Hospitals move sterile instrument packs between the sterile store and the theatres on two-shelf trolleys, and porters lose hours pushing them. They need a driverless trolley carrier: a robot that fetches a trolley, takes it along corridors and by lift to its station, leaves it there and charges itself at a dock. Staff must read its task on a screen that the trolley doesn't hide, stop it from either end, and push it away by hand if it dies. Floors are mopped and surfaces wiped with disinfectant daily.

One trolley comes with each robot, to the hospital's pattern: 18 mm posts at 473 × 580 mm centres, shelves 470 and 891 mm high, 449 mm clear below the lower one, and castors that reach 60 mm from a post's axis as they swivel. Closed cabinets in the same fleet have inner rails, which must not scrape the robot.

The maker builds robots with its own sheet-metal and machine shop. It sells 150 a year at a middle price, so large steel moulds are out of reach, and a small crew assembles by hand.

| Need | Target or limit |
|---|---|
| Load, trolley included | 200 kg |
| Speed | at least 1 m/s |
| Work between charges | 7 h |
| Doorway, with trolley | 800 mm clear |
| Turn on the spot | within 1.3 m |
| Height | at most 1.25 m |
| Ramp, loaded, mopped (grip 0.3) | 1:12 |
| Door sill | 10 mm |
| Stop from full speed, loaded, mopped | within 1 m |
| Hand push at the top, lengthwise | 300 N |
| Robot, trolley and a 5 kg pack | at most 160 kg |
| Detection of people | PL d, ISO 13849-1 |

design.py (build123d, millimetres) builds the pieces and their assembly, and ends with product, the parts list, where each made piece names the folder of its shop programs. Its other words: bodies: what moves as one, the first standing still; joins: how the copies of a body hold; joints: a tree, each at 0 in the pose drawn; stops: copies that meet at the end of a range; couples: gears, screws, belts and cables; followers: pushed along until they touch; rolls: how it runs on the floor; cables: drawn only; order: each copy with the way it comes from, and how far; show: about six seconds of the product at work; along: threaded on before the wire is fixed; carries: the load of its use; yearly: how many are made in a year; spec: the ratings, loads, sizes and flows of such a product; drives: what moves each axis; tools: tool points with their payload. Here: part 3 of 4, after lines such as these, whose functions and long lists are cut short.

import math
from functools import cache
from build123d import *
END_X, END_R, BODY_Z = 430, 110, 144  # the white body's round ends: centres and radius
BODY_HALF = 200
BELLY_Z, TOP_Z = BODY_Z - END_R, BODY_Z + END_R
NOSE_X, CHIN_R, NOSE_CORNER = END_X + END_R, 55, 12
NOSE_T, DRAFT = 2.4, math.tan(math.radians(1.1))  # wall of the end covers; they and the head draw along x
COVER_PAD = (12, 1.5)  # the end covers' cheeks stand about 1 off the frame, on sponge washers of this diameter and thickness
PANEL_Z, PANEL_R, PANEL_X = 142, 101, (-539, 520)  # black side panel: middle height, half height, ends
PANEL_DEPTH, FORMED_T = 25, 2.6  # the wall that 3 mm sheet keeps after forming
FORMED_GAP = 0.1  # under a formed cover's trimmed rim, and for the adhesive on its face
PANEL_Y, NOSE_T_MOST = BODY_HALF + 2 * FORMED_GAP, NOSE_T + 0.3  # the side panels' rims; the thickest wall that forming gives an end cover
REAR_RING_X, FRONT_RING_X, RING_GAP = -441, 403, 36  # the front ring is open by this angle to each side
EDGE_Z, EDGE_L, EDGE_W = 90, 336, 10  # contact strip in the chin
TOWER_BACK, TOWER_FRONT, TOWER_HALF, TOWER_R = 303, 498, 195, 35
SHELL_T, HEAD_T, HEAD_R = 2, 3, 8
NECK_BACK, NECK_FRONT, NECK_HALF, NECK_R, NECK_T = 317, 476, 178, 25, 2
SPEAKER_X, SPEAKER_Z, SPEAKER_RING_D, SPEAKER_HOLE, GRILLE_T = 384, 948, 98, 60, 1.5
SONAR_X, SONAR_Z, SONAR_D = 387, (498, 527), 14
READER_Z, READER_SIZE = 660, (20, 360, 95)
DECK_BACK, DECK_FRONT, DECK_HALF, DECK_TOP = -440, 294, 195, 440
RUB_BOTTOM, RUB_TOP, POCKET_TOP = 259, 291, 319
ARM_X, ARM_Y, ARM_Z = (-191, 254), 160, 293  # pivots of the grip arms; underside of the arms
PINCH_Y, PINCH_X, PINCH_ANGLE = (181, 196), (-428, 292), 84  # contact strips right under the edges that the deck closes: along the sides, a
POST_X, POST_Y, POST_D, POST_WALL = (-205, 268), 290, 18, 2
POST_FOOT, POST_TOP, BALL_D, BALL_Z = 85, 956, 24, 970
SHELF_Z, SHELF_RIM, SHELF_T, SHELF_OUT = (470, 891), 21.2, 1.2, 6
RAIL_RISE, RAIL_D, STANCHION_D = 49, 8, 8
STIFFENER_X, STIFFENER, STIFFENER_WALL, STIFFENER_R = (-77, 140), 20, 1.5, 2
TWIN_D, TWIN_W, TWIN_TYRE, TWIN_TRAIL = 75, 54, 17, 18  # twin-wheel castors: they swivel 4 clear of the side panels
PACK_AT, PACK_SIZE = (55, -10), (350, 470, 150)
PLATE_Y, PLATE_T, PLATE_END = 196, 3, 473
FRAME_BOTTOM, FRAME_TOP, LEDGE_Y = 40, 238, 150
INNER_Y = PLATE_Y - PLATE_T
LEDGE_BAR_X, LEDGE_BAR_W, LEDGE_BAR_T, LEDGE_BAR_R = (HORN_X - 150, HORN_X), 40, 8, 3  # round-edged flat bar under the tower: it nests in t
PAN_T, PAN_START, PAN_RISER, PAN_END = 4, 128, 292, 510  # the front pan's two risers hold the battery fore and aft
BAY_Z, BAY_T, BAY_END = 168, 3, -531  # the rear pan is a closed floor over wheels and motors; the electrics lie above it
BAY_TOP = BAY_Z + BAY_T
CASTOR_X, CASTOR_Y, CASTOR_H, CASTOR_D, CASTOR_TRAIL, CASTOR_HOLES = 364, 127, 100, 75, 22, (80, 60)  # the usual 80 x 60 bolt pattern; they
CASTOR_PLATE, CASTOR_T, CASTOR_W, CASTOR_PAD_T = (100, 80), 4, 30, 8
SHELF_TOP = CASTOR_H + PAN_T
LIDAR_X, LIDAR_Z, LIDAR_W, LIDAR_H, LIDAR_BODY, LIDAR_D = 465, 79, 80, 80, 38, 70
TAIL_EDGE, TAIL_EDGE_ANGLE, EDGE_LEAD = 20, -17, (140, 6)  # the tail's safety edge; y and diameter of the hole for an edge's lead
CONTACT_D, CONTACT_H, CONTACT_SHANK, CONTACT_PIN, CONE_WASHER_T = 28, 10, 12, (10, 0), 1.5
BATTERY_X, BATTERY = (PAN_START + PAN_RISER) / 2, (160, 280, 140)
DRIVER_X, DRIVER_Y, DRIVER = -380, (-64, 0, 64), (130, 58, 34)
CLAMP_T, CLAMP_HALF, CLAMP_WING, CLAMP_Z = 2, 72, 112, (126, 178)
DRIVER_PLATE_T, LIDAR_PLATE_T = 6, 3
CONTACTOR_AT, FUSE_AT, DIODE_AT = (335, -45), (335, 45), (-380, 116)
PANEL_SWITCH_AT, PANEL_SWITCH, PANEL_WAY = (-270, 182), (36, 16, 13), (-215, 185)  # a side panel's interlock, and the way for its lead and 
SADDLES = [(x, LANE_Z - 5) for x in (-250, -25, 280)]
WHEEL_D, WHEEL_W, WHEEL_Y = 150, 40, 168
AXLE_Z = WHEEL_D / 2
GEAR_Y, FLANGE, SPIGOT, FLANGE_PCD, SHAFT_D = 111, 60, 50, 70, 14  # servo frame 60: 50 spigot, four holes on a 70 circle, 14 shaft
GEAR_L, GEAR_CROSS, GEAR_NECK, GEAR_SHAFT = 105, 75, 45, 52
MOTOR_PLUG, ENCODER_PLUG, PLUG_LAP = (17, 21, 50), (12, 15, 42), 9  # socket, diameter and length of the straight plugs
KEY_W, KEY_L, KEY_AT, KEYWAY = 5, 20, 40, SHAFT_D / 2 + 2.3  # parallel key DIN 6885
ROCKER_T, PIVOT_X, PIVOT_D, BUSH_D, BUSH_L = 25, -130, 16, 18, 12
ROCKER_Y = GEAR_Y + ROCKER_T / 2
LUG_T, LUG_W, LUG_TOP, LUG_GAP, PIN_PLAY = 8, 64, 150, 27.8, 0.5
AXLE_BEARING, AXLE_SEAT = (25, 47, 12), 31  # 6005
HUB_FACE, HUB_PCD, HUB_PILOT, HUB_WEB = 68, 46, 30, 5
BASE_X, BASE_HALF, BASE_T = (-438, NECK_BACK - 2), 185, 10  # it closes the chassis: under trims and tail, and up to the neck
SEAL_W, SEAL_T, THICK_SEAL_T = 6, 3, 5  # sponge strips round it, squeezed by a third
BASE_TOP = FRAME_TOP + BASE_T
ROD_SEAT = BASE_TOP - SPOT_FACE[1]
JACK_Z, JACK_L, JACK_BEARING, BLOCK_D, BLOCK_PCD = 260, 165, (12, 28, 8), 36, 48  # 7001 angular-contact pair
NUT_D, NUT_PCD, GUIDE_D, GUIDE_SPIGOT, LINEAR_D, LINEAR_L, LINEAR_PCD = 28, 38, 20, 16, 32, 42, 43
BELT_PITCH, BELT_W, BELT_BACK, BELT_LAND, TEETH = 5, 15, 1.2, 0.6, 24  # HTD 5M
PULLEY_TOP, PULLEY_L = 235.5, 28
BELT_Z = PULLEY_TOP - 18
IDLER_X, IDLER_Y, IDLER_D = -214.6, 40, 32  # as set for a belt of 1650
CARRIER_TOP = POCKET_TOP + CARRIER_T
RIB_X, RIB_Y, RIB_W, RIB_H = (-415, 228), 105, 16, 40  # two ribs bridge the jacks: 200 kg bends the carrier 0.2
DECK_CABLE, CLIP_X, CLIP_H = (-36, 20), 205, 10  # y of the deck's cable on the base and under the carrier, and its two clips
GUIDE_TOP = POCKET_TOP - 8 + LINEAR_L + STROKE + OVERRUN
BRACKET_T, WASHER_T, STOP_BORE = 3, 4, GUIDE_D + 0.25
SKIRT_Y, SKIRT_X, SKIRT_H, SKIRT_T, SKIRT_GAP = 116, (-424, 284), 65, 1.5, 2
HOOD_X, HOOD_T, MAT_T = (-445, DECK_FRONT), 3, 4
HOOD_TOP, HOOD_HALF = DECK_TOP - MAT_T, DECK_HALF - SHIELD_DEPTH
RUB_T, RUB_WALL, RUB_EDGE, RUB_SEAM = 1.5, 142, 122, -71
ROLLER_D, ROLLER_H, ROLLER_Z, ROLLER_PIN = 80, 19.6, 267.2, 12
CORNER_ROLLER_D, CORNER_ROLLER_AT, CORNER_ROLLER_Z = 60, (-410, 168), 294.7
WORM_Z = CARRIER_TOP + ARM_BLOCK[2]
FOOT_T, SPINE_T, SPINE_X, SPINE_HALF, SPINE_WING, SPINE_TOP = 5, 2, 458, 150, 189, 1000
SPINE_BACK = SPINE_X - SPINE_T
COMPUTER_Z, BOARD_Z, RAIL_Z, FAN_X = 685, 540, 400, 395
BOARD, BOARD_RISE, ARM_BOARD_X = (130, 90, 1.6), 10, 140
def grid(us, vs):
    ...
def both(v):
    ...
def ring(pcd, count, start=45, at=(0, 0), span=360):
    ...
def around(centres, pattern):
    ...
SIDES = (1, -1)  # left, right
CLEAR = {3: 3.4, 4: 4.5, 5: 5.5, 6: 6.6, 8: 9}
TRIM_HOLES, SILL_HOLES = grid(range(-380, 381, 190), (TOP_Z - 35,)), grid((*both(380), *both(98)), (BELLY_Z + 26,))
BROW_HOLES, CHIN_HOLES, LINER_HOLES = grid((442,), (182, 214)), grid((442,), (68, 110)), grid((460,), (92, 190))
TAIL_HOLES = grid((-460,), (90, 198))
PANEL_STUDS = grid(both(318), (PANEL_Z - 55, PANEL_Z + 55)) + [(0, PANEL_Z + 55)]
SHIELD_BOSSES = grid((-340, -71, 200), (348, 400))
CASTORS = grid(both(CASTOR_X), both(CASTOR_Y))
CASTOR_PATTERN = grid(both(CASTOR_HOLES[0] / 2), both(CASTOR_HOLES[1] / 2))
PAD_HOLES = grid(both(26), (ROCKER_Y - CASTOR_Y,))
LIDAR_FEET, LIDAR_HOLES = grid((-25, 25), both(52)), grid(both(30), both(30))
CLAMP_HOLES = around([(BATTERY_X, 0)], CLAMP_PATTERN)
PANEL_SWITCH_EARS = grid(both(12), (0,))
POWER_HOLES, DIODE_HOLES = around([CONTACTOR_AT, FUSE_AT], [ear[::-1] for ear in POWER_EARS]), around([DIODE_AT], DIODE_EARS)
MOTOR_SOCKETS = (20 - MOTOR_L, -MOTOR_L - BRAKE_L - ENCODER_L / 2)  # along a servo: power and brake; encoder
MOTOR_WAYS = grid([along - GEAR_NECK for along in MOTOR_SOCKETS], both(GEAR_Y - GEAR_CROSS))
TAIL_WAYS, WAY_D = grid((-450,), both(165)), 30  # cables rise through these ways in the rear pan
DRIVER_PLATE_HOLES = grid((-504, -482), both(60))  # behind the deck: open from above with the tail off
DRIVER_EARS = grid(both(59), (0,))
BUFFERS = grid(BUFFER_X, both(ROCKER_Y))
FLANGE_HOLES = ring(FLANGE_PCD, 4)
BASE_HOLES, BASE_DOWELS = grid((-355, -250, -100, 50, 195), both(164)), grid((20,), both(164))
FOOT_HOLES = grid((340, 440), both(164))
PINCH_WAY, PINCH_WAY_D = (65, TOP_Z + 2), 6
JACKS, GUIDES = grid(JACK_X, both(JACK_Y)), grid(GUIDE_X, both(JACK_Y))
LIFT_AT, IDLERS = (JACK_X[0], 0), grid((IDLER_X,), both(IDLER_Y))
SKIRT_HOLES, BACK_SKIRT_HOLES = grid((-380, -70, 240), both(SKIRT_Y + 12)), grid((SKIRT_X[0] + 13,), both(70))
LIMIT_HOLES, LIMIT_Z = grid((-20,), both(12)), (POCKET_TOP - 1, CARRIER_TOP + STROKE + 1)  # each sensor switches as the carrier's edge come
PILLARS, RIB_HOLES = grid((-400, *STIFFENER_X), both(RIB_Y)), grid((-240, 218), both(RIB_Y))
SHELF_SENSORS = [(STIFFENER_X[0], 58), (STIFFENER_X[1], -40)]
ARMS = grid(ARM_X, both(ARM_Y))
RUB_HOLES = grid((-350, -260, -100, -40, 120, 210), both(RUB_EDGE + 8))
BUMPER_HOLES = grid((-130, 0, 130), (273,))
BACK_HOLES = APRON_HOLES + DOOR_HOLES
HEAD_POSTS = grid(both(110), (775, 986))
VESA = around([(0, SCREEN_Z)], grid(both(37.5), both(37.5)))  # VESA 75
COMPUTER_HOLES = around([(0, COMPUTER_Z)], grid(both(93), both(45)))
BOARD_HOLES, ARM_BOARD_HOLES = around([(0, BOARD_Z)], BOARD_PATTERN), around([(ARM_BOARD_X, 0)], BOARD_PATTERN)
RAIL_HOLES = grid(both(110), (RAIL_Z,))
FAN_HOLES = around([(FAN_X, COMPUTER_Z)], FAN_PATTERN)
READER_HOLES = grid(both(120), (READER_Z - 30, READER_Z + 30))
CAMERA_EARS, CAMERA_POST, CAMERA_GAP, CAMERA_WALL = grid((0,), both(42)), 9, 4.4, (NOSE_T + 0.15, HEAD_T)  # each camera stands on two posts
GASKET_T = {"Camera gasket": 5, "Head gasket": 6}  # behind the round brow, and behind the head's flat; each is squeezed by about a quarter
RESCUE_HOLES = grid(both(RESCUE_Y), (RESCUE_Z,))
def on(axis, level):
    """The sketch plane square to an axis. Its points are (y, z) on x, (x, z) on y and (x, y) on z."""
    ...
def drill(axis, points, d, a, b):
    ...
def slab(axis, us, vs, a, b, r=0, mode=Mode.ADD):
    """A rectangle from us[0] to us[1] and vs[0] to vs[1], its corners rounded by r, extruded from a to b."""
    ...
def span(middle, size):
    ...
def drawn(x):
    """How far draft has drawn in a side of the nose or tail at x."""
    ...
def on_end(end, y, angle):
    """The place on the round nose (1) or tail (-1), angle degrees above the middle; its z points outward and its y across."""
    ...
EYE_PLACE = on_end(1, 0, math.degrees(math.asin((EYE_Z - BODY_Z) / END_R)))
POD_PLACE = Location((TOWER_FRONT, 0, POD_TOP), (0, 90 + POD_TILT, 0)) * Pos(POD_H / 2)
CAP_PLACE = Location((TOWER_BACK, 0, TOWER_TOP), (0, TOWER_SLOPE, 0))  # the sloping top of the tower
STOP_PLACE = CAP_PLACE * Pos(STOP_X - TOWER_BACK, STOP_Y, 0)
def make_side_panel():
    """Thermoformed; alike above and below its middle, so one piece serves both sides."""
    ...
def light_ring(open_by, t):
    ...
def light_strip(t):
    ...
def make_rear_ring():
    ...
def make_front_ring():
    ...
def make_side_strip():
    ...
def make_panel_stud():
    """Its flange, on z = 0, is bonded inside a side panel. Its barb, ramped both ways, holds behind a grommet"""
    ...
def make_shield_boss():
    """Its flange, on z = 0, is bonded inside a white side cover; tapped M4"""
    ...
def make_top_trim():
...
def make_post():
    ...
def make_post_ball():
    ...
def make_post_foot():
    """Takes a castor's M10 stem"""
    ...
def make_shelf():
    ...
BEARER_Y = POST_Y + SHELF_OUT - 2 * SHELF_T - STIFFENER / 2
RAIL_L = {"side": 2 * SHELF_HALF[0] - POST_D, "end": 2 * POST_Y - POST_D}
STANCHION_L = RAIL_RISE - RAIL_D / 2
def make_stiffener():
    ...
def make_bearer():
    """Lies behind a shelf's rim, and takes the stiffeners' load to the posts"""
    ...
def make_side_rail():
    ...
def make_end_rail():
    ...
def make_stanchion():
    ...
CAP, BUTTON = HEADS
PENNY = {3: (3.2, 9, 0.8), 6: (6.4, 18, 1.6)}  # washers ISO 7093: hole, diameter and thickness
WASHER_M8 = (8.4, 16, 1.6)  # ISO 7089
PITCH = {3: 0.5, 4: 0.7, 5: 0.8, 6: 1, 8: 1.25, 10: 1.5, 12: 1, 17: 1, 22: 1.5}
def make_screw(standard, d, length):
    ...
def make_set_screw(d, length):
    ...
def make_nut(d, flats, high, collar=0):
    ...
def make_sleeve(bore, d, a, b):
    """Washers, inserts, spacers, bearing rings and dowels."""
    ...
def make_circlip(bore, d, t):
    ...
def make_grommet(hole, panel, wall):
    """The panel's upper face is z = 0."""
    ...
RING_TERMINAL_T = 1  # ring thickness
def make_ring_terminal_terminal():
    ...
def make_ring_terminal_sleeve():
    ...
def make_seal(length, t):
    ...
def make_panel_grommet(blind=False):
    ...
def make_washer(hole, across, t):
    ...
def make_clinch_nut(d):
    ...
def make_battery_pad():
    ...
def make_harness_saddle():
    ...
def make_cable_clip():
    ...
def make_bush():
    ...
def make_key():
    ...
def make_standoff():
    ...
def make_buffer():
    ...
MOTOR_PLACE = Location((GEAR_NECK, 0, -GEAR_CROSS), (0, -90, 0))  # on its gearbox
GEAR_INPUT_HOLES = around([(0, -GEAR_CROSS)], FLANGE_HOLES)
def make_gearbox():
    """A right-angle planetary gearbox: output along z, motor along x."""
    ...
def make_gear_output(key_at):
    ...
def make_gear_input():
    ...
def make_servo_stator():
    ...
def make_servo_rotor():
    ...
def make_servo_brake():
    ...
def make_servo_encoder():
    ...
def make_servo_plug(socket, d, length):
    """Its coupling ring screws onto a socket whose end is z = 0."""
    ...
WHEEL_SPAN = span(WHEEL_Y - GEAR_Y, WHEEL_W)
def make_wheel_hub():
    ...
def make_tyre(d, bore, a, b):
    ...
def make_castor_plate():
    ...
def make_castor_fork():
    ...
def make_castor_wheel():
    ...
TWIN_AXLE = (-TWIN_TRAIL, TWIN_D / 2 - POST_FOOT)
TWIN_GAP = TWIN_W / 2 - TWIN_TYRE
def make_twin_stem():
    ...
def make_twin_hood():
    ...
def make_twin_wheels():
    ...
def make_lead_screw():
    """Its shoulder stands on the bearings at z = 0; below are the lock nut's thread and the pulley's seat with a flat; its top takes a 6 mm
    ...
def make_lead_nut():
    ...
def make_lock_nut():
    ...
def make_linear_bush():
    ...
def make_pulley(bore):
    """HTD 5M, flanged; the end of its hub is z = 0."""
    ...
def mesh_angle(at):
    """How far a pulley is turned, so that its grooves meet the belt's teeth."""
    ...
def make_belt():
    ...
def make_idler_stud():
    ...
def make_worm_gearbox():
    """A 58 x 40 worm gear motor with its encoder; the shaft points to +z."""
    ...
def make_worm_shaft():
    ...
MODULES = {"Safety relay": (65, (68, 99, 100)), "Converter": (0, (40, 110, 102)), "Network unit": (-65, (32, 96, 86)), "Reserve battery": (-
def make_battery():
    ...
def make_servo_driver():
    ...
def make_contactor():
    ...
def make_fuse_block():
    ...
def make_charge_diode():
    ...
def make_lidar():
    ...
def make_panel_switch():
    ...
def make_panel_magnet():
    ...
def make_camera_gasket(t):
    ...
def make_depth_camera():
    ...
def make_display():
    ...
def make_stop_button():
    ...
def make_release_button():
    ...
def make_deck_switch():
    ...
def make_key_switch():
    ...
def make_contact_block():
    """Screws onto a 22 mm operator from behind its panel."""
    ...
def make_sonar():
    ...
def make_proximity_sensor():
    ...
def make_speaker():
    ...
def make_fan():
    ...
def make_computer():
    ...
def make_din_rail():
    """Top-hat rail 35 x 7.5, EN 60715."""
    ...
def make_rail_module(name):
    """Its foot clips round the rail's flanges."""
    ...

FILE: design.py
@cache
def make_antenna():
    with BuildPart() as antenna:
        slab("z", both(45), both(8), -1.5, 0, 2)
    return antenna.part


@cache
def make_reader():
    """The dark pad on the tower's back."""
    deep, wide, high = READER_SIZE
    with BuildPart() as reader:
        slab("z", both(wide / 2), both(high / 2), 0, deep, 8)
        fillet(reader.faces().sort_by(Axis.Z)[-1].edges(), 4)
        drill("z", [(y, z - READER_Z) for y, z in READER_HOLES], 4, 0, 9)
    return reader.part


@cache
def make_contact_strip(length, width):
    with BuildPart() as strip:
        with BuildSketch():
            SlotOverall(length, width)
        extrude(amount=2.5)
    return strip.part


@cache
def make_tail_edge():
    """A hollow rubber profile, whose foot fits the round tail."""
    with BuildPart() as edge:
        slab("y", both(TAIL_EDGE / 2), (-8, TAIL_EDGE), *both(EDGE_L / 2), 6)
        drill("y", [(0, -END_R)], 2 * END_R, *both(EDGE_L))
    return edge.part


@cache
def make_bumper():
    with BuildPart() as bumper:
        slab("y", both(HOOD_HALF - 3), (0, 22), *both(11))
        fillet(bumper.faces().sort_by(Axis.Z)[-1].edges(), 4)
        drill("z", [(y, 0) for y, z in BUMPER_HOLES], CLEAR[5], 0, 22)
        drill("z", [(y, 0) for y, z in BUMPER_HOLES], 11, 10, 22)
    return bumper.part


@cache
def make_lamp_ring(open_by):
    return light_ring(open_by, 1.2)


@cache
def make_lamp_strip():
    return light_strip(1.2)


@cache
def make_pack():
    """A wrapped instrument pack: the load"""
    length, width, high = PACK_SIZE
    with BuildPart() as pack:
        for rise, full in ((0, 0.95), (0.25, 1), (0.55, 0.95), (0.8, 0.76), (0.95, 0.48), (1, 0.25)):
            with BuildSketch(Plane.XY.offset(high * rise)):
                RectangleRounded(length * full, width * full, 90 * full)
        loft()
    return pack.part


# ================================================================ where each copy stands: left before right, mostly rear before front
def facing(axis, sign, level, points):
    """Places on a plane square to an axis, with z pointing along it (1) or against it (-1)."""
    turn = {"x": Plane((0, 0, 0), (0, sign, 0), (sign, 0, 0)).location, "y": Rot(-90 * sign, 0, 0), "z": Rot(0 if sign > 0 else 180, 0, 0)}[axis]
    return [Pos(on(axis, level).from_local_coords(p)) * turn for p in points]


def up(level, points):
    return facing("z", 1, level, points)


def down(level, points):
    return facing("z", -1, level, points)


def outward(half, points):
    return [place for s in SIDES for place in facing("y", s, s * half, points)]


def inward(half, points):
    return [place for s in SIDES for place in facing("y", -s, s * half, points)]


def paired(x, y, z):
    """A place on the left, and the same turned round on the right."""
    return [Pos(x, s * y, z) * Rot(0, 0, 90 - 90 * s) for s in SIDES]


def each(places, inner):
    return [a * b for a in places for b in inner]


HERE, AXIS = [Location()], [(0, 0)]
PANELS = outward(PANEL_Y, [(0, PANEL_Z)])
DRIVES = each(outward(GEAR_Y, [(0, AXLE_Z)]), [Rot(0, 0, 180)])
LIFT_DRIVE = down(BASE_TOP, [LIFT_AT])
MOTORS = [place * MOTOR_PLACE * Rot(0, 0, turn) for place, turn in zip(DRIVES + LIFT_DRIVE, (90, -90, 0))]  # the wheel motors' sockets point up, beside the pivot
LIFT_TURN = [Rot(0, 0, -mesh_angle(LIFT_AT))]
JACK_TURNS = [Pos(*at) * Rot(0, 0, mesh_angle(at)) for at in JACKS]
LIFT_PULLEY = Pos(*LIFT_AT, PULLEY_TOP) * Rot(0, 0, mesh_angle(LIFT_AT))
LIFT_KEY_AT = 23
PIVOTS = outward(ROCKER_Y, [(PIVOT_X, AXLE_Z)])
LIDARS = up(LIDAR_Z, grid(both(-LIDAR_X), (0,)))
CASTOR_PLACES = up(CASTOR_H, CASTORS)
CAMERAS = [place * Pos(0, 0, -wall) for place, wall in zip((EYE_PLACE, POD_PLACE), CAMERA_WALL)]
GRIPS = [Pos(x, y) * Rot(0, 0, math.copysign(90, y)) for x, y in ARMS]
SPEAKERS = outward(TOWER_HALF - SHELL_T, [(SPEAKER_X, SPEAKER_Z)])
BEHIND_WEB = lambda points, gap=0: facing("x", -1, SPINE_BACK - gap, points)
BACK_X = TOWER_BACK - SHELL_T
POSTS = grid(POST_X, both(POST_Y))
TWINS = up(POST_FOOT, POSTS)
STANCHIONS = grid(span(SHELF_X, RAIL_L["side"] / 3), both(POST_Y)) + grid(POST_X, span(0, RAIL_L["end"] / 3)[::-1])
DRIVER_Z = BAY_TOP + DRIVER_PLATE_T
PROXIMITY = facing("x", 1, LIMIT_X, grid((0,), LIMIT_Z)) + up(HOOD_TOP, SHELF_SENSORS)
ON_TAIL = up(NOSE_T_MOST - NOSE_T, AXIS)
SWITCHES = [STOP_PLACE, *each(TAIL_SWITCHES, ON_TAIL), *facing("x", -1, BACK_X, RESCUE_HOLES)]
CONTACTS, CONTACT_BACKS = each(TAIL_CONTACTS, ON_TAIL), each(TAIL_CONTACTS, down(-NOSE_T, AXIS))
SEAL_L = (BASE_X[1] + END_X, 2 * BASE_HALF, 2 * NECK_HALF)  # side, tail and neck
CLAMPS = paired(BATTERY_X, CLAMP_Y, 0)
COVER_SEATS = [place for s in SIDES for x, z in LINER_HOLES + BROW_HOLES + CHIN_HOLES + TAIL_HOLES for place in facing("y", s, s * (BODY_HALF + FORMED_GAP - drawn(abs(x) - 3)), [(x, z)])]
TUBE_Z = [z - SHELF_T - STIFFENER / 2 for z in SHELF_Z]

AT = {
    "Left plate": HERE, "Right plate": HERE, "Front pan": HERE, "Rear pan": up(BAY_Z, AXIS), "Lidar shelf": HERE,
    "Pivot bar": [on("x", x).location for x in (PIVOT_X - LUG_W / 2 - PAN_T, PIVOT_X + LUG_W / 2)],
    "Pivot lug": [on("y", s * ROCKER_Y + y).location * Pos(PIVOT_X, AXLE_Z) for s in SIDES for y in (-LUG_GAP / 2, LUG_GAP / 2 + LUG_T)],
    "Ledge bar": [Pos(0, 0, FRAME_TOP - PLATE_T - LEDGE_BAR_T / 2) * Rot(turn, 0, 0) for turn in (0, 180)],
    "Ledge nut": down(FRAME_TOP - PLATE_T, [p for s in SIDES for p in BASE_HOLES if p[1] * s > 0]),
    "Castor plate": CASTOR_PLACES, "Castor fork": CASTOR_PLACES, "Castor wheel": CASTOR_PLACES,
    "Castor nut": each(CASTOR_PLACES[:2], up(PAN_T, CASTOR_PATTERN)),
    "Castor pad": paired(-CASTOR_X, CASTOR_Y, CASTOR_H), "Rocker washer": each(paired(-CASTOR_X, CASTOR_Y, AXLE_Z + ROCKER_TAIL), up(0, PAD_HOLES)),
    # drive units
    "Rocker": [on("y", s * ROCKER_Y + ROCKER_T / 2).location * Pos(0, AXLE_Z) for s in SIDES],
    "Pivot bush": each(PIVOTS, up(ROCKER_T / 2, AXIS) + down(-ROCKER_T / 2, AXIS)),
    "Pivot pin": each(PIVOTS, up(PIN_GRIP / 2, AXIS)),
    "Pivot circlip": each(PIVOTS, up(-PIN_GRIP / 2 - PIN_PLAY - 1.05, AXIS)),
    "Axle housing": DRIVES, "Axle": DRIVES, "Wheel hub": DRIVES, "Tyre": DRIVES,
    "Axle bearing outer": each(DRIVES, up(AXLE_SEAT, AXIS) + up(AXLE_SEAT + AXLE_BEARING[2], AXIS)),
    "Housing circlip": each(DRIVES, up(AXLE_SEAT + 2 * AXLE_BEARING[2], AXIS)),
    "Axle circlip": each(DRIVES, up(AXLE_SEAT - 1.2, AXIS)),
    "Drive gearbox": DRIVES, "Drive output": DRIVES, "Drive input": each(MOTORS[:2], [MOTOR_PLACE.inverse()]),
    "Drive stator": MOTORS[:2], "Drive rotor": MOTORS[:2], "Drive brake": MOTORS[:2], "Drive encoder": MOTORS[:2],
    "Key": each(DRIVES, up(KEY_AT, AXIS)) + each(each(LIFT_DRIVE, LIFT_TURN), up(LIFT_KEY_AT, AXIS)),
    "Motor plug": each(MOTORS, facing("x", 1, FLANGE / 2 + 12, [(0, MOTOR_SOCKETS[0])])),

    "Encoder plug": each(MOTORS, facing("x", 1, FLANGE / 2 + 12, [(0, MOTOR_SOCKETS[1])])),
    "Rubber stop": up(BAY_Z, BUFFERS),
    # power and sensors of the chassis
    "Battery": up(FRAME_BOTTOM + PAN_T, [(BATTERY_X, 0)]), "Battery clamp": CLAMPS, "Battery pad": CLAMPS,
    "Contactor": [Pos(*CONTACTOR_AT, SHELF_TOP) * Rot(0, 0, -90)], "Fuse block": [Pos(*FUSE_AT, SHELF_TOP) * Rot(0, 0, -90)], "Charge diode": up(BAY_TOP, [DIODE_AT]),
    "Harness saddle": inward(INNER_Y, SADDLES),
    "Driver plate": up(BAY_TOP, AXIS),
    "Servo driver": up(DRIVER_Z, grid((DRIVER_X,), DRIVER_Y)),
    "Lidar": LIDARS, "Lidar plate": LIDARS,
    "Levelling sleeve": each(LIDARS, up(0, LIDAR_FEET)),
    # covers of the chassis
    "Top trim": paired(0, BODY_HALF, TOP_Z),
    "Sill trim": [on("y", y).location * Pos(0, BELLY_Z) for y in (BODY_HALF, -PLATE_Y)],
    "Slot liner": HERE, "Brow": HERE, "Chin": HERE, "Tail": HERE,
    "Cover washer": COVER_SEATS, "Cover pad": outward(PLATE_Y, LINER_HOLES + BROW_HOLES + CHIN_HOLES + TAIL_HOLES),
    "Tail edge": [on_end(-1, 0, TAIL_EDGE_ANGLE)],
    "Contact strip": facing("x", 1, NOSE_X, [(0, EDGE_Z)]) + [on_end(-1, 0, PINCH_ANGLE) * Rot(0, 0, 90)],
    "Pinch strip": up(TOP_Z, grid((sum(PINCH_X) / 2,), both(sum(PINCH_Y) / 2))),
    "Depth camera": CAMERAS, "Camera gasket": CAMERAS[:1], "Head gasket": CAMERAS[1:],
    "Camera post": each(CAMERAS, down(0, CAMERA_EARS)),
    "Charging contact": CONTACTS, "Contact pin": each(CONTACTS, up(-2, [CONTACT_PIN])), "Contact washer": CONTACT_BACKS,
    "Ring terminal": [place * Pos(0, 0, PENNY[6][2]) * Rot(0, 0, -90 * s) for place, s in zip(CONTACT_BACKS, SIDES)],
    "Conical washer": each(CONTACT_BACKS, up(PENNY[6][2] + RING_TERMINAL_T, AXIS)),
    "Grommet": up(BAY_TOP, TAIL_WAYS + MOTOR_WAYS), "Neck grommet": facing("x", -1, NECK_BACK, [PINCH_WAY]),
    "Stop button": SWITCHES[:2], "Key switch": SWITCHES[2:3], "Release button": SWITCHES[3:4], "Deck switch": SWITCHES[4:],
    "Contact block": [place * Pos(0, 0, -t) for place, t in zip(SWITCHES, (HEAD_T, NOSE_T_MOST, NOSE_T_MOST, SHELL_T, SHELL_T))],
    "Side panel": PANELS,
    "Panel stud": inward(PANEL_Y + PANEL_DEPTH - FORMED_T, PANEL_STUDS),
    "Panel grommet": outward(PLATE_Y, PANEL_STUDS), "Lead grommet": outward(PLATE_Y, [PANEL_WAY]),
    "Panel switch": outward(PLATE_Y, [PANEL_SWITCH_AT]), "Panel magnet": inward(PANEL_Y + PANEL_DEPTH - FORMED_T, [PANEL_SWITCH_AT]),
    "Rear ring": each(PANELS, up(PANEL_DEPTH + FORMED_GAP, [(REAR_RING_X, 0)])),
    "Front ring": each(PANELS, up(PANEL_DEPTH + FORMED_GAP, [(FRONT_RING_X, 0)])),
    "Side strip": each(PANELS, up(PANEL_DEPTH + FORMED_GAP, AXIS)),
    "Rear lamp": each(PANELS, down(PANEL_DEPTH - FORMED_T, [(REAR_RING_X, 0)])),
    "Front lamp": each(PANELS, down(PANEL_DEPTH - FORMED_T, [(FRONT_RING_X, 0)])),
    "Side lamp": each(PANELS, down(PANEL_DEPTH - FORMED_T, AXIS)),
    # lift
    "Lift base": up(FRAME_TOP, AXIS),
    "Side seal": paired((BASE_X[1] - END_X) / 2, BASE_HALF - SEAL_W / 2, BASE_TOP),
    "Tail seal": [Pos(BASE_X[0] + SEAL_W / 2 + 1, 0, BASE_TOP) * Rot(0, 0, 90)],
    "Neck seal": facing("x", 1, BASE_X[1], [(0, BASE_TOP - SEAL_W / 2)]),
    "Base dowel": up(FRAME_TOP - 6, BASE_DOWELS),
    "Bearing block": up(BASE_TOP, JACKS),
    "Jack bearing outer": each(up(JACK_Z, JACKS), up(-2 * JACK_BEARING[2], AXIS) + up(-JACK_BEARING[2], AXIS)),
    "Block circlip": up(JACK_Z, JACKS),
    "Lead screw": each(JACK_TURNS, up(JACK_Z, AXIS)),
    "Lead nut": up(POCKET_TOP, JACKS),
    "Lock nut": up(JACK_Z - 2 * JACK_BEARING[2], JACKS),
    "Jack pulley": each(JACK_TURNS, up(PULLEY_TOP, AXIS)),
    "Jack set screw": each(JACK_TURNS, facing("x", 1, 14, [(0, PULLEY_TOP - 4)])),
    "Motor pulley": [LIFT_PULLEY],
    "Pulley set screw": each([LIFT_PULLEY], facing("x", 1, 14, [(0, -4)])),
    "Belt": up(BELT_Z - BELT_W / 2, AXIS),
    "Idler stud": up(FRAME_TOP, IDLERS), "Idler": up(FRAME_TOP, IDLERS),
    "Idler washer": up(BASE_TOP, IDLERS), "Idler nut": up(BASE_TOP + WASHER_M8[2], IDLERS),
    "Lift gearbox": LIFT_DRIVE, "Lift output": each(LIFT_DRIVE, LIFT_TURN), "Lift input": LIFT_DRIVE,
    "Lift stator": MOTORS[2:], "Lift rotor": MOTORS[2:], "Lift brake": MOTORS[2:], "Lift encoder": MOTORS[2:],
    "Guide rod": up(ROD_SEAT, GUIDES), "Stop sleeve": up(ROD_SEAT, GUIDES),
    "Stop washer": down(FRAME_TOP, GUIDES) + up(GUIDE_TOP, GUIDES),
    "Linear bush": up(POCKET_TOP, GUIDES),
    "Side skirt": paired(sum(SKIRT_X) / 2, SKIRT_Y, BASE_TOP), "Deck skirt": paired(sum(SKIRT_X) / 2, DECK_SKIRT_Y, POCKET_TOP - RUB_T),
    "Back skirt": [Pos(SKIRT_X[0], 0, BASE_TOP) * Rot(0, 0, -90)],
    "Limit bracket": [Pos(LIMIT_X, 0, BASE_TOP) * Rot(0, 0, 90)],
    "Proximity sensor": PROXIMITY,
    "Sensor nut": each(PROXIMITY, down(-3, AXIS)),
    # deck
    "Carrier": up(POCKET_TOP, AXIS),
    "Deck rib": up(CARRIER_TOP, grid((0,), both(RIB_Y))),
    "Pillar": up(CARRIER_TOP + RIB_H, PILLARS),
    "Cable clip": up(BASE_TOP, [(CLIP_X, DECK_CABLE[0])]) + down(POCKET_TOP, [(CLIP_X, DECK_CABLE[1])]),
    "Arm board": up(CARRIER_TOP + BOARD_RISE, [(ARM_BOARD_X, 0)]),
    "Arm block": each(GRIPS, up(CARRIER_TOP, AXIS)),
    "Arm bush": each(GRIPS, up(ARM_SHAFT_HEAD - 1, AXIS) + down(CARRIER_TOP, AXIS)),
    "Arm shaft": each(GRIPS, up(ARM_SHAFT_HEAD, AXIS)),
    "Worm gearbox": each(GRIPS, down(WORM_Z, AXIS)), "Worm shaft": each(GRIPS, down(WORM_Z, AXIS)),
    "Arm set screw": each(GRIPS, facing("x", 1, 11, [(0, ARM_SET_Z)])),
    "Grip arm": each(GRIPS, up(ARM_Z, AXIS)),
    "Arm pin": each(GRIPS, facing("y", 1, -12, [(0, ARM_PIN_Z)])),
    "Arm roller": up(ROLLER_Z, ARMS),
    "Roller circlip": up(ROLLER_Z - 1.25, ARMS),
    "Corner roller": up(CORNER_ROLLER_Z, CORNER_ROLLERS),
    "Roller pin": up(CORNER_ROLLER_Z - 0.2, CORNER_ROLLERS),
    **{name: up(RUB_TOP, AXIS) for name in ("Left rear strip", "Right rear strip", "Left front strip", "Right front strip")},
    "Hood": up(HOOD_TOP, AXIS), "Mat": up(HOOD_TOP, AXIS), "Key plug": up(HOOD_TOP, JACKS[:1]),
    "Left shield": outward(HOOD_HALF + FORMED_GAP, AXIS)[:1], "Right shield": outward(HOOD_HALF + FORMED_GAP, AXIS)[1:],
    "Shield boss": inward(DECK_HALF + FORMED_GAP - FORMED_T, SHIELD_BOSSES),
    "Bumper": facing("x", -1, HOOD_X[0], BUMPER_HOLES[1:2]), "Bumper nut": facing("x", 1, HOOD_X[0] + HOOD_T, BUMPER_HOLES),
    # tower
    "Tower foot": up(FRAME_TOP, AXIS), "Neck": up(FRAME_TOP + FOOT_T, AXIS), "Neck back": facing("x", 1, NECK_BACK, AXIS), "Spine": HERE, "Tower shell": HERE, "Head": HERE,
    "Back apron": facing("x", 1, BACK_X, AXIS), "Back panel": facing("x", 1, BACK_X, AXIS),
    "Spine nut": facing("x", 1, TOWER_BACK + SHELL_T + SPINE_T, BACK_HOLES) + facing("x", 1, SPINE_X, COMPUTER_HOLES + RAIL_HOLES),
    "Board nut": facing("x", 1, SPINE_X, BOARD_HOLES),
    "Head post": facing("x", -1, TOWER_FRONT - HEAD_T, HEAD_POSTS),
    "Display": HERE,
    "Speaker ring": SPEAKERS,
    "Speaker grille": each(SPEAKERS, up(SHELL_T - GRILLE_T, AXIS)),
    "Speaker": each(SPEAKERS, up(-3, AXIS)),
    "Sonar": outward(TOWER_HALF, grid((SONAR_X,), SONAR_Z)) + facing("x", 1, TOWER_FRONT, grid((0,), SONAR_Z)),
    "Antenna": each([CAP_PLACE], up(-HEAD_T, [(85, 110), (85, -70)])),
    "Computer": BEHIND_WEB([(0, COMPUTER_Z)]),
    "Standoff": BEHIND_WEB(BOARD_HOLES) + up(CARRIER_TOP, ARM_BOARD_HOLES),
    "IO board": BEHIND_WEB([(0, BOARD_Z)], BOARD_RISE),
    "DIN rail": BEHIND_WEB([(0, RAIL_Z)]),
    **{name: BEHIND_WEB([(y, RAIL_Z)]) for name, (y, _) in MODULES.items()},
    "Fan": facing("y", -1, SPINE_HALF - SPINE_T, [(FAN_X, COMPUTER_Z)]),
    "Reader": facing("x", -1, BACK_X, [(0, READER_Z)]),
    # trolley
    "Post": TWINS, "Post foot": TWINS, "Post ball": up(POST_TOP, POSTS),
    "Shelf": [Pos(SHELF_X, 0, z) for z in SHELF_Z],
    "Stiffener": [p for z in TUBE_Z for p in facing("y", 1, 0, grid(STIFFENER_X, (z,)))],
    "Bearer": [p for z in TUBE_Z for p in facing("x", 1, SHELF_X, grid(both(BEARER_Y), (z,)))],
    "Side rail": [p for z in SHELF_Z for p in facing("x", 1, SHELF_X, grid(both(POST_Y), (z + RAIL_RISE,)))],
    "End rail": [p for z in SHELF_Z for p in facing("y", 1, 0, grid(POST_X, (z + RAIL_RISE,)))],
    "Stanchion": [p for z in SHELF_Z for p in up(z + STANCHION_L / 2, STANCHIONS)],
    "Twin stem": TWINS, "Twin hood": TWINS, "Twin wheels": TWINS,
    "Twin tyre": each(TWINS, outward(TWIN_GAP, [TWIN_AXLE])),
    "Pack": up(SHELF_Z[1], [PACK_AT]),
}
AT["Axle bearing inner"], AT["Jack bearing inner"], AT["Terminal sleeve"] = AT["Axle bearing outer"], AT["Jack bearing outer"], AT["Ring terminal"]

SCREWS = {  # standard, thread, length, and where each head bears; all in the drives, lift and arms get thread locker
    "Castor bolt": (BUTTON, 8, 20, each(CASTOR_PLACES[:2], down(-CASTOR_T, CASTOR_PATTERN))),
    "Pad bolt": (BUTTON, 8, 12, each(CASTOR_PLACES[2:], down(-CASTOR_T, CASTOR_PATTERN))),
    "Rocker screw": (CAP, 8, 25, each(AT["Rocker washer"], up(WASHER_M8[2], AXIS))),
    "Stop screw": (BUTTON, 8, 10, up(BAY_TOP, BUFFERS)),
    "Housing screw": (CAP, 5, 45, each(DRIVES, up(ROCKER_T + 8, FLANGE_HOLES))),
    "Motor screw": (CAP, 5, 16, each(MOTORS, down(-8, FLANGE_HOLES))),
    "Wheel screw": (BUTTON, 6, 12, each(DRIVES, up(HUB_FACE + HUB_WEB, ring(HUB_PCD, 5, 0)))),
    "Clamp screw": (BUTTON, 4, 8, outward(PLATE_Y + CLAMP_T, CLAMP_HOLES)),
    "Switch screw": (BUTTON, 3, 16, each(AT["Panel switch"], up(PANEL_SWITCH[2], PANEL_SWITCH_EARS))),
    "Power screw": (CAP, 4, 8, up(SHELF_TOP + 4, POWER_HOLES) + up(BAY_TOP + 4, DIODE_HOLES)),
    "Driver plate screw": (CAP, 4, 10, up(DRIVER_Z, DRIVER_PLATE_HOLES)),
    "Driver screw": (CAP, 4, 8, each(AT["Servo driver"], up(3, DRIVER_EARS))),
    "Lidar screw": (CAP, 3, 8, each(LIDARS, down(-LIDAR_PLATE_T, LIDAR_HOLES))),
    "Levelling screw": (CAP, 4, 30, each(LIDARS, down(-LIDAR_PLATE_T, LIDAR_FEET))),
    "Trim screw": (BUTTON, 3, 6, outward(BODY_HALF, TRIM_HOLES) + outward(BODY_HALF, SILL_HOLES)),
    "Cover screw": (BUTTON, 3, 8, each(COVER_SEATS, up(PENNY[3][2], AXIS))),
    "Camera screw": (CAP, 3, 8, each(CAMERAS, down(-CAMERA_POST - 2, CAMERA_EARS))),
    "Contact screw": (BUTTON, 6, 16, each(AT["Conical washer"], up(CONE_WASHER_T, AXIS))),
    "Base screw": (CAP, 5, 16, up(BASE_TOP, BASE_HOLES)),
    "Block screw": (CAP, 5, 16, up(BASE_TOP + 8, around(JACKS, ring(BLOCK_PCD, 4)))),
    "Gearbox screw": (CAP, 5, 20, down(FRAME_TOP, around([LIFT_AT], FLANGE_HOLES))),
    "Idler bolt": (CAP, 8, 55, down(FRAME_TOP - 33, IDLERS)),
    "Rod screw": (BUTTON, 8, 20, each(AT["Stop washer"], up(WASHER_T, AXIS))),
    "Skirt screw": (BUTTON, 4, 8, up(BASE_TOP + SKIRT_T, SKIRT_HOLES + BACK_SKIRT_HOLES)),
    "Bracket screw": (CAP, 4, 12, up(BASE_TOP + BRACKET_T, LIMIT_HOLES)),
    "Lead nut screw": (CAP, 5, 20, down(POCKET_TOP - 10, around(JACKS, ring(NUT_PCD, 4)))),
    "Bush screw": (CAP, 5, 16, down(POCKET_TOP - 8, around(GUIDES, ring(LINEAR_PCD, 4)))),
    "Pillar screw": (CAP, 5, 60, down(POCKET_TOP, PILLARS)),
    "Rib screw": (CAP, 5, 50, up(CARRIER_TOP + RIB_H, RIB_HOLES)),
    "Worm screw": (CAP, 4, 55, down(POCKET_TOP, worm_holes())),
    "Roller screw": (CAP, 6, 20, up(CARRIER_TOP, CORNER_ROLLERS)),
    "Strip screw": (BUTTON, 4, 10, down(POCKET_TOP - RUB_T - SKIRT_T, RUB_HOLES)),
    "Shield screw": (BUTTON, 4, 10, inward(HOOD_HALF - HOOD_T, SHIELD_BOSSES)),
    "Bumper screw": (BUTTON, 5, 16, facing("x", -1, HOOD_X[0] - 10, BUMPER_HOLES)),
    "Hood screw": (BUTTON, 5, 12, up(HOOD_TOP, PILLARS)),
    "Foot screw": (CAP, 5, 16, up(FRAME_TOP + FOOT_T, FOOT_HOLES)),
    "Display screw": (CAP, 4, 10, BEHIND_WEB(VESA)),
    "Head screw": (CAP, 4, 10, BEHIND_WEB(HEAD_POSTS)),
    "Computer screw": (BUTTON, 4, 6, BEHIND_WEB(COMPUTER_HOLES, 2)),
    "Rail screw": (BUTTON, 4, 6, BEHIND_WEB(RAIL_HOLES, 1)),
    "Board screw": (CAP, 3, 6, each(AT["Standoff"], up(BOARD_RISE + BOARD[2], AXIS))),
    "Fan screw": (BUTTON, 4, 10, facing("y", 1, SPINE_HALF, FAN_HOLES)),
    "Reader screw": (BUTTON, 4, 10, facing("x", 1, TOWER_BACK, READER_HOLES)),
    "Back screw": (BUTTON, 4, 8, facing("x", -1, BACK_X, BACK_HOLES)),
}
AT.update({name: row[3] for name, row in SCREWS.items()})


def placed(name, piece=None):
    return [place * (make_screw(*SCREWS[name][:3]) if piece is None else piece) for place in AT[name]]


if __name__ == "__main__":
    assembly = Compound(children=[
        *placed("Left plate", make_left_plate()),  # Left plate
        *placed("Right plate", make_right_plate()),  # Right plate
        *placed("Front pan", make_front_pan()),  # Front pan
        *placed("Rear pan", make_rear_pan()),  # Rear pan
        *placed("Lidar shelf", make_lidar_shelf()),  # Lidar shelf
        *placed("Pivot bar", make_pivot_bar()),  # Pivot bar
        *placed("Pivot lug", make_pivot_lug()),  # Pivot lug
        *placed("Ledge bar", make_ledge_bar()),  # Ledge bar
        *placed("Ledge nut", make_clinch_nut(5)),  # Ledge nut
        *placed("Castor plate", make_castor_plate()),  # Castor plate
        *placed("Castor fork", make_castor_fork()),  # Castor fork
        *placed("Castor wheel", make_castor_wheel()),  # Castor wheel
        *placed("Castor nut", make_nut(8, 13, 6.8, 2.4)),  # Castor nut
        *placed("Rocker", make_rocker()),  # Rocker
        *placed("Castor pad", make_castor_pad()),  # Castor pad
        *placed("Rocker washer", make_washer(*WASHER_M8)),  # Rocker washer
        *placed("Pivot bush", make_bush()),  # Pivot bush
        *placed("Pivot pin", make_pivot_pin()),  # Pivot pin
        *placed("Pivot circlip", make_circlip(15.2, 20.5, 1)),  # Pivot circlip
        *placed("Axle housing", make_axle_housing()),  # Axle housing
        *placed("Axle", make_axle()),  # Axle
        *placed("Wheel hub", make_wheel_hub()),  # Wheel hub
        *placed("Tyre", make_tyre(WHEEL_D, WHEEL_D - 24, *WHEEL_SPAN)),  # Tyre
        *placed("Axle bearing outer", make_sleeve(32.1, AXLE_BEARING[1], 0, AXLE_BEARING[2])),  # Axle bearing outer
        *placed("Housing circlip", make_circlip(42, 49.5, 1.75)),  # Housing circlip
        *placed("Axle circlip", make_circlip(23.9, 30.5, 1.2)),  # Axle circlip
        *placed("Drive gearbox", make_gearbox()),  # Drive gearbox
        *placed("Drive output", make_gear_output(KEY_AT)),  # Drive output
        *placed("Drive input", make_gear_input()),  # Drive input
        *placed("Drive stator", make_servo_stator()),  # Drive stator
        *placed("Drive rotor", make_servo_rotor()),  # Drive rotor
        *placed("Drive brake", make_servo_brake()),  # Drive brake
        *placed("Drive encoder", make_servo_encoder()),  # Drive encoder
        *placed("Key", make_key()),  # Key
        *placed("Motor plug", make_servo_plug(*MOTOR_PLUG)),  # Motor plug
        *placed("Encoder plug", make_servo_plug(*ENCODER_PLUG)),  # Encoder plug
        *placed("Rubber stop", make_buffer()),  # Rubber stop
        *placed("Battery", make_battery()),  # Battery
        *placed("Battery clamp", make_battery_clamp()),  # Battery clamp
        *placed("Battery pad", make_battery_pad()),  # Battery pad
        *placed("Contactor", make_contactor()),  # Contactor
        *placed("Fuse block", make_fuse_block()),  # Fuse block
        *placed("Charge diode", make_charge_diode()),  # Charge diode
        *placed("Harness saddle", make_harness_saddle()),  # Harness saddle
        *placed("Driver plate", make_driver_plate()),  # Driver plate
        *placed("Servo driver", make_servo_driver()),  # Servo driver
        *placed("Lidar", make_lidar()),  # Lidar
        *placed("Lidar plate", make_lidar_plate()),  # Lidar plate
        *placed("Levelling sleeve", make_sleeve(4.5, 16, 0, CASTOR_H - LIDAR_Z)),  # Levelling sleeve
        *placed("Top trim", make_top_trim()),  # Top trim
        *placed("Sill trim", make_sill_trim()),  # Sill trim
        *placed("Slot liner", make_slot_liner()),  # Slot liner
        *placed("Brow", make_brow()),  # Brow
        *placed("Chin", make_chin()),  # Chin
        *placed("Tail", make_tail()),  # Tail
        *placed("Cover washer", make_washer(*PENNY[3])),  # Cover washer
        *placed("Cover pad", make_sleeve(4, COVER_PAD[0], 0, COVER_PAD[1])),  # Cover pad
        *placed("Tail edge", make_tail_edge()),  # Tail edge
        *placed("Contact strip", make_contact_strip(EDGE_L, EDGE_W)),  # Contact strip
        *placed("Pinch strip", make_contact_strip(PINCH_X[1] - PINCH_X[0], PINCH_Y[1] - PINCH_Y[0])),  # Pinch strip
        *placed("Depth camera", make_depth_camera()),  # Depth camera
        *placed("Camera gasket", make_camera_gasket(GASKET_T["Camera gasket"])),  # Camera gasket
        *placed("Head gasket", make_camera_gasket(GASKET_T["Head gasket"])),  # Head gasket
        *placed("Camera post", make_camera_post()),  # Camera post
        *placed("Charging contact", make_charging_contact()),  # Charging contact
        *placed("Contact washer", make_washer(*PENNY[6])),  # Contact washer
        *placed("Contact pin", make_sleeve(0, 3, 0, 10)),  # Contact pin
        *placed("Ring terminal", make_ring_terminal_terminal()),  # Ring terminal
        *placed("Terminal sleeve", make_ring_terminal_sleeve()),  # Terminal sleeve
        *placed("Conical washer", make_sleeve(6.4, 14, 0, CONE_WASHER_T)),  # Conical washer
        *placed("Grommet", make_grommet(WAY_D, BAY_T, 3)),  # Grommet
        *placed("Neck grommet", make_grommet(PINCH_WAY_D, NECK_T, 1.5)),  # Neck grommet
        *placed("Stop button", make_stop_button()),  # Stop button
        *placed("Key switch", make_key_switch()),  # Key switch
        *placed("Release button", make_release_button()),  # Release button
        *placed("Deck switch", make_deck_switch()),  # Deck switch
        *placed("Contact block", make_contact_block()),  # Contact block
        *placed("Side panel", make_side_panel()),  # Side panel
        *placed("Panel stud", make_panel_stud()),  # Panel stud
        *placed("Panel grommet", make_panel_grommet()),  # Panel grommet
        *placed("Lead grommet", make_panel_grommet()),  # Lead grommet
        *placed("Panel switch", make_panel_switch()),  # Panel switch
        *placed("Panel magnet", make_panel_magnet()),  # Panel magnet
        *placed("Rear ring", make_rear_ring()),  # Rear ring
        *placed("Front ring", make_front_ring()),  # Front ring
        *placed("Side strip", make_side_strip()),  # Side strip
        *placed("Rear lamp", make_lamp_ring(0)),  # Rear lamp
        *placed("Front lamp", make_lamp_ring(RING_GAP)),  # Front lamp
        *placed("Side lamp", make_lamp_strip()),  # Side lamp
        *placed("Lift base", make_lift_base()),  # Lift base
        *placed("Side seal", make_seal(SEAL_L[0], SEAL_T)),  # Side seal
        *placed("Tail seal", make_seal(SEAL_L[1], THICK_SEAL_T)),  # Tail seal
        *placed("Neck seal", make_seal(SEAL_L[2], SEAL_T)),  # Neck seal
        *placed("Base dowel", make_sleeve(0, 6, 0, 16)),  # Base dowel
        *placed("Bearing block", make_bearing_block()),  # Bearing block
        *placed("Jack bearing outer", make_sleeve(17.2, JACK_BEARING[1], 0, JACK_BEARING[2])),  # Jack bearing outer
        *placed("Block circlip", make_circlip(24.5, 29.4, 1.2)),  # Block circlip
        *placed("Lead screw", make_lead_screw()),  # Lead screw
        *placed("Lead nut", make_lead_nut()),  # Lead nut
        *placed("Lock nut", make_lock_nut()),  # Lock nut
        *placed("Jack pulley", make_pulley(10)),  # Jack pulley
        *placed("Jack set screw", make_set_screw(5, 10)),  # Jack set screw
        *placed("Motor pulley", make_pulley(SHAFT_D)),  # Motor pulley
        *placed("Pulley set screw", make_set_screw(5, 5)),  # Pulley set screw
        *placed("Belt", make_belt()),  # Belt
        *placed("Idler stud", make_idler_stud()),  # Idler stud
        *placed("Idler", make_sleeve(12.1, IDLER_D, -30.5, -10.5)),  # Idler
        *placed("Idler washer", make_washer(*WASHER_M8)),  # Idler washer
        *placed("Idler nut", make_nut(8, 13, 6.8, 2.4)),  # Idler nut
        *placed("Lift gearbox", make_gearbox()),  # Lift gearbox
        *placed("Lift output", make_gear_output(LIFT_KEY_AT)),  # Lift output
        *placed("Lift input", make_gear_input()),  # Lift input
        *placed("Lift stator", make_servo_stator()),  # Lift stator
        *placed("Lift rotor", make_servo_rotor()),  # Lift rotor
        *placed("Lift brake", make_servo_brake()),  # Lift brake
        *placed("Lift encoder", make_servo_encoder()),  # Lift encoder
        *placed("Guide rod", make_guide_rod()),  # Guide rod
        *placed("Stop sleeve", make_stop_sleeve()),  # Stop sleeve
        *placed("Stop washer", make_stop_washer()),  # Stop washer
        *placed("Linear bush", make_linear_bush()),  # Linear bush
        *placed("Side skirt", make_side_skirt()),  # Side skirt
        *placed("Deck skirt", make_deck_skirt()),  # Deck skirt
        *placed("Back skirt", make_back_skirt()),  # Back skirt
        *placed("Limit bracket", make_limit_bracket()),  # Limit bracket
        *placed("Proximity sensor", make_proximity_sensor()),  # Proximity sensor
        *placed("Sensor nut", make_nut(12, 18, 6)),  # Sensor nut
        *placed("Carrier", make_carrier()),  # Carrier

        *placed("Deck rib", make_deck_rib()),  # Deck rib
        *placed("Pillar", make_pillar()),  # Pillar
        *placed("Cable clip", make_cable_clip()),  # Cable clip
        *placed("Arm board", make_arm_board()),  # Arm board
        *placed("Arm block", make_arm_block()),  # Arm block
        *placed("Arm bush", make_bush()),  # Arm bush
        *placed("Arm shaft", make_arm_shaft()),  # Arm shaft
        *placed("Worm gearbox", make_worm_gearbox()),  # Worm gearbox
        *placed("Worm shaft", make_worm_shaft()),  # Worm shaft
        *placed("Arm set screw", make_set_screw(5, 8)),  # Arm set screw
        *placed("Grip arm", make_grip_arm()),  # Grip arm
        *placed("Arm pin", make_sleeve(0, 4, 0, 24)),  # Arm pin
        *placed("Arm roller", make_arm_roller()),  # Arm roller
        *placed("Roller circlip", make_circlip(11.5, 16, 1)),  # Roller circlip
        *placed("Corner roller", make_corner_roller()),  # Corner roller
        *placed("Roller pin", make_roller_pin()),  # Roller pin
        *placed("Left rear strip", make_left_rear_strip()),  # Left rear strip
        *placed("Right rear strip", make_right_rear_strip()),  # Right rear strip
        *placed("Left front strip", make_left_front_strip()),  # Left front strip
        *placed("Right front strip", make_right_front_strip()),  # Right front strip
        *placed("Hood", make_hood()),  # Hood
        *placed("Mat", make_mat()),  # Mat
        *placed("Key plug", make_panel_grommet(True)),  # Key plug
        *placed("Left shield", make_left_shield()),  # Left shield
        *placed("Right shield", make_right_shield()),  # Right shield
        *placed("Shield boss", make_shield_boss()),  # Shield boss
        *placed("Bumper", make_bumper()),  # Bumper
        *placed("Bumper nut", make_clinch_nut(5)),  # Bumper nut
        *placed("Tower foot", make_tower_foot()),  # Tower foot
        *placed("Neck", make_neck()),  # Neck
        *placed("Neck back", make_neck_back()),  # Neck back
        *placed("Spine", make_spine()),  # Spine
        *placed("Tower shell", make_tower_shell()),  # Tower shell
        *placed("Head", make_head()),  # Head
        *placed("Head post", make_head_post()),  # Head post
        *placed("Back apron", make_back_apron()),  # Back apron
        *placed("Back panel", make_back_panel()),  # Back panel
        *placed("Spine nut", make_clinch_nut(4)),  # Spine nut
        *placed("Board nut", make_clinch_nut(3)),  # Board nut
        *placed("Display", make_display()),  # Display
        *placed("Speaker ring", make_speaker_ring()),  # Speaker ring
        *placed("Speaker grille", make_speaker_grille()),  # Speaker grille
        *placed("Speaker", make_speaker()),  # Speaker
        *placed("Sonar", make_sonar()),  # Sonar
        *placed("Antenna", make_antenna()),  # Antenna
        *placed("Computer", make_computer()),  # Computer
        *placed("Standoff", make_standoff()),  # Standoff
        *placed("IO board", make_io_board()),  # IO board
        *placed("DIN rail", make_din_rail()),  # DIN rail
        *placed("Safety relay", make_rail_module("Safety relay")),  # Safety relay
        *placed("Converter", make_rail_module("Converter")),  # Converter
        *placed("Network unit", make_rail_module("Network unit")),  # Network unit
        *placed("Reserve battery", make_rail_module("Reserve battery")),  # Reserve battery
        *placed("Fan", make_fan()),  # Fan
        *placed("Reader", make_reader()),  # Reader
        *placed("Post", make_post()),  # Post
        *placed("Post foot", make_post_foot()),  # Post foot
        *placed("Post ball", make_post_ball()),  # Post ball
        *placed("Shelf", make_shelf()),  # Shelf
        *placed("Stiffener", make_stiffener()),  # Stiffener
        *placed("Bearer", make_bearer()),  # Bearer
        *placed("Side rail", make_side_rail()),  # Side rail
        *placed("End rail", make_end_rail()),  # End rail
        *placed("Stanchion", make_stanchion()),  # Stanchion
        *placed("Twin stem", make_twin_stem()),  # Twin stem
        *placed("Twin hood", make_twin_hood()),  # Twin hood
        *placed("Twin wheels", make_twin_wheels()),  # Twin wheels
        *placed("Twin tyre", make_tyre(TWIN_D, TWIN_D - 16, 0, TWIN_TYRE)),  # Twin tyre
        *placed("Pack", make_pack()),  # Pack
        *placed("Axle bearing inner", make_sleeve(AXLE_BEARING[0], 32, 0, AXLE_BEARING[2])),  # Axle bearing inner
        *placed("Jack bearing inner", make_sleeve(JACK_BEARING[0], 17.1, 0, JACK_BEARING[2])),  # Jack bearing inner
        *placed("Castor bolt"),  # Castor bolt
        *placed("Pad bolt"),  # Pad bolt
        *placed("Rocker screw"),  # Rocker screw
        *placed("Stop screw"),  # Stop screw
        *placed("Housing screw"),  # Housing screw
        *placed("Motor screw"),  # Motor screw
        *placed("Wheel screw"),  # Wheel screw
        *placed("Clamp screw"),  # Clamp screw
        *placed("Switch screw"),  # Switch screw
        *placed("Power screw"),  # Power screw
        *placed("Driver plate screw"),  # Driver plate screw
        *placed("Driver screw"),  # Driver screw
        *placed("Lidar screw"),  # Lidar screw
        *placed("Levelling screw"),  # Levelling screw
        *placed("Trim screw"),  # Trim screw
        *placed("Cover screw"),  # Cover screw
        *placed("Camera screw"),  # Camera screw
        *placed("Contact screw"),  # Contact screw
        *placed("Base screw"),  # Base screw
        *placed("Block screw"),  # Block screw
        *placed("Gearbox screw"),  # Gearbox screw
        *placed("Idler bolt"),  # Idler bolt
        *placed("Rod screw"),  # Rod screw
        *placed("Skirt screw"),  # Skirt screw
        *placed("Bracket screw"),  # Bracket screw
        *placed("Lead nut screw"),  # Lead nut screw
        *placed("Bush screw"),  # Bush screw
        *placed("Pillar screw"),  # Pillar screw
        *placed("Rib screw"),  # Rib screw
        *placed("Worm screw"),  # Worm screw
        *placed("Roller screw"),  # Roller screw
        *placed("Strip screw"),  # Strip screw
        *placed("Shield screw"),  # Shield screw
        *placed("Bumper screw"),  # Bumper screw
        *placed("Hood screw"),  # Hood screw
        *placed("Foot screw"),  # Foot screw
        *placed("Display screw"),  # Display screw
        *placed("Head screw"),  # Head screw
        *placed("Computer screw"),  # Computer screw
        *placed("Rail screw"),  # Rail screw
        *placed("Board screw"),  # Board screw
        *placed("Fan screw"),  # Fan screw
        *placed("Reader screw"),  # Reader screw
        *placed("Back screw"),  # Back screw
    ])


# ================================================================ the product
def c(*names):
    """All copies of these pieces."""
    return [f"{name}-{k + 1}" for name in names for k in range(len(AT[name]))]


def share(k, of, *names):
    """The k-th of so many equal shares of each piece's copies."""
    return [copy for name in names for copy in c(name)[k * len(AT[name]) // of:(k + 1) * len(AT[name]) // of]]


def xyz(v):
    return [round(a, 4) for a in v]


def way(place, local=(0, 0, 1)):
    return xyz((place * Pos(*local)).position - place.position)


def place_of(copy):
    name, _, k = copy.rpartition("-")
    return AT[name][int(k) - 1]


def put(copies, source=None, travel=150):
    """A step of the order; without a way, each copy comes down its own z."""
    if source:
        return [{"put": copies, "from": list(source), "travel": travel}]
    ways = {tuple(way(place_of(copy))): [] for copy in copies}
    for copy in copies:
        ways[tuple(way(place_of(copy)))].append(copy)
    return [{"put": some, "from": list(w), "travel": travel} for w, some in ways.items()]


def put_back(copies, travel=60):
    """Each copy comes up its own z."""
    return [{**step, "from": [-a for a in step["from"]]} for step in put(copies, None, travel)]


def screw_in(copies):
    return put(copies, None, SCREWS[copies[0].rpartition("-")[0]][2] + 2)


def put_along(copies, *moves):
    return [{"put": copies, "path": [list(move) for move in moves]}]


def singly(copies, source=None, travel=150):
    return [step for copy in copies for step in put([copy], source, travel)]


def group(name, first, *rest):
    return [{"group": name, "steps": [{"put": first}, *[step for some in rest for step in some]]}]


def thread(d, axis, points, a, b, male=False):
    return [{"male": male, "d": d, "pitch": PITCH[d], "from": xyz(on(axis, a).from_local_coords(p)), "to": xyz(on(axis, b).from_local_coords(p))} for p in points]


def bought(what, material, finish, grams, threads=None, **more):
    return {"bought": what, "material": material, "finish": finish, "grams": grams, **({"threads": threads} if threads else {}), **more}


STEEL, C45, ALU, SHEET_ALU, INOX = "mild steel S235", "steel C45", "aluminium 6061-T6", "aluminium 5052-H32", "stainless steel 304"
WHITE, BLACK, GREY = "#eef0ee paint", "#15171c paint", "#6f7472 paint"
MADE = {
    (STEEL, "#24262a paint"): ("Left plate", "Right plate", "Front pan", "Rear pan", "Lidar shelf", "Pivot bar", "Pivot lug", "Ledge bar"),
    (STEEL, GREY): ("Tower foot", "Neck", "Neck back", "Spine"),
    (STEEL, "zinc steel"): ("Castor pad", "Battery clamp", "Limit bracket", "Stop washer"),
    (C45, "blackened steel"): ("Axle",),
    ("stainless steel 303", "stainless steel"): ("Pivot pin", "Arm shaft", "Roller pin"),
    ("hardened shaft steel", "bright steel"): ("Guide rod",),
    (ALU, "aluminium"): ("Rocker", "Axle housing", "Lift base", "Bearing block", "Stop sleeve", "Carrier", "Deck rib", "Pillar", "Arm block", "Panel stud", "Shield boss", "Camera post", "Head post"),
    (ALU, "#77797b anodised aluminium"): ("Grip arm",),
    (SHEET_ALU, "aluminium"): ("Driver plate", "Lidar plate"),
    (SHEET_ALU, WHITE): ("Top trim", "Sill trim", "Tower shell", "Back apron", "Back panel", "Speaker grille"),
    (SHEET_ALU, BLACK): ("Hood", "Side skirt", "Deck skirt", "Back skirt"),
    (INOX, "stainless steel"): ("Left rear strip", "Right rear strip", "Left front strip", "Right front strip", "Post", "Post ball", "Post foot", "Shelf", "Stiffener", "Bearer", "Side rail", "End rail", "Stanchion"),
    ("ABS", "#15171c plastic"): ("Side panel", "Speaker ring", "Slot liner", "Head"),
    ("ABS", "#eef0ee plastic"): ("Left shield", "Right shield", "Brow", "Chin", "Tail"),
    ("acrylic", "#cfe2e8 plastic"): ("Rear ring", "Front ring", "Side strip"),
    ("acetal (POM)", "white plastic"): ("Arm roller", "Corner roller"),
    ("rubber", "black rubber"): ("Mat",),
    ("brass C360", "nickel"): ("Charging contact",),
    ("FR4", "green"): ("IO board", "Arm board"),
}


def servo(prefix, watts, ratio, stator_grams, encoder):
    motor = f"servo motor 24 V {watts} W 3000 rpm, frame 60, IP65, with 1.3 N m spring brake and {encoder}"
    gearbox = f"right-angle planetary gearbox {ratio}:1, frame 60, 40 N m, lip-sealed"
    holes = thread(5, "z", FLANGE_HOLES, 0, -14) + thread(5, "x", GEAR_INPUT_HOLES, GEAR_NECK, GEAR_NECK - 11)
    sockets = [thread(plug[0], "x", [(0, along)], FLANGE / 2 + 1, FLANGE / 2 + 12, True) for plug, along in zip((MOTOR_PLUG, ENCODER_PLUG), MOTOR_SOCKETS)]
    return {
        f"{prefix} gearbox": bought(gearbox, "steel", "dark grey paint", 1650, holes),
        f"{prefix} output": bought(gearbox, "steel", "bright steel", 250),
        f"{prefix} input": bought(gearbox, "steel", "bright steel", 70),
        f"{prefix} stator": bought(motor, "aluminium", "black paint", stator_grams, sockets[0]),
        f"{prefix} rotor": bought(motor, "steel", "bright steel", 380),
        f"{prefix} brake": bought(motor, "steel", "zinc steel", 420),
        f"{prefix} encoder": bought(motor, "PC", "black plastic", 70, sockets[1]),
    }


CASTOR = "heavy-duty short-trail swivel castor 75 x 30, polyurethane on aluminium with ball bearings, top plate 100 x 80 x 4, trail 22, 150 kg"  # at the rated load a front one carries 50, and 95 in a hard stop
TWIN = "medical twin-wheel castor 75, 54 wide, M10 x 15, 75 kg"
WHEEL = "polyurethane drive wheel 150 x 40 on an aluminium hub, 250 kg"
JACK = "trapezoidal lead screw Tr 16 x 2 with flanged bronze nut, thread 165 long, ends machined, 5 kN"
IDLER = "smooth belt idler 32 x 20 on sealed ball bearings"
WORM = "self-locking worm gear motor 24 V 10 rpm, 3.5 N m, 58 x 40, shaft 8 mm, with Hall tacho, 10 N m slip clutch and absolute encoder on the output shaft"  # an arm that a knock has slipped still reports where it is
ANGULAR = "angular-contact ball bearing 7001, 12 x 28 x 8, sealed"
RING_TERMINAL = "crimp ring terminal M6, yellow, 4-6 mm2"
BOUGHT = {
    **{name: {"bought": f"{standard} M{d}x{length}"} for name, (standard, d, length, _) in SCREWS.items()},
    **{name: {"bought": size} for name, size in {
        "Castor nut": "ISO7040 M8", "Idler nut": "ISO7040 M8", "Idler washer": "ISO7089 M8", "Rocker washer": "ISO7089 M8", "Sensor nut": "ISO4035 M12x1",
        "Jack set screw": "ISO4026 M5x10", "Pulley set screw": "ISO4026 M5x5", "Arm set screw": "ISO4026 M5x8", "Arm pin": "ISO2338 4x24", "Base dowel": "ISO2338 6x16",
        "Ledge nut": "CLINCH M5", "Bumper nut": "CLINCH M5", "Spine nut": "CLINCH M4", "Board nut": "CLINCH M3",
        "Contact pin": "ISO2338 3x10", "Axle bearing outer": "BEARING 6005", "Axle bearing inner": "BEARING 6005"}.items()},
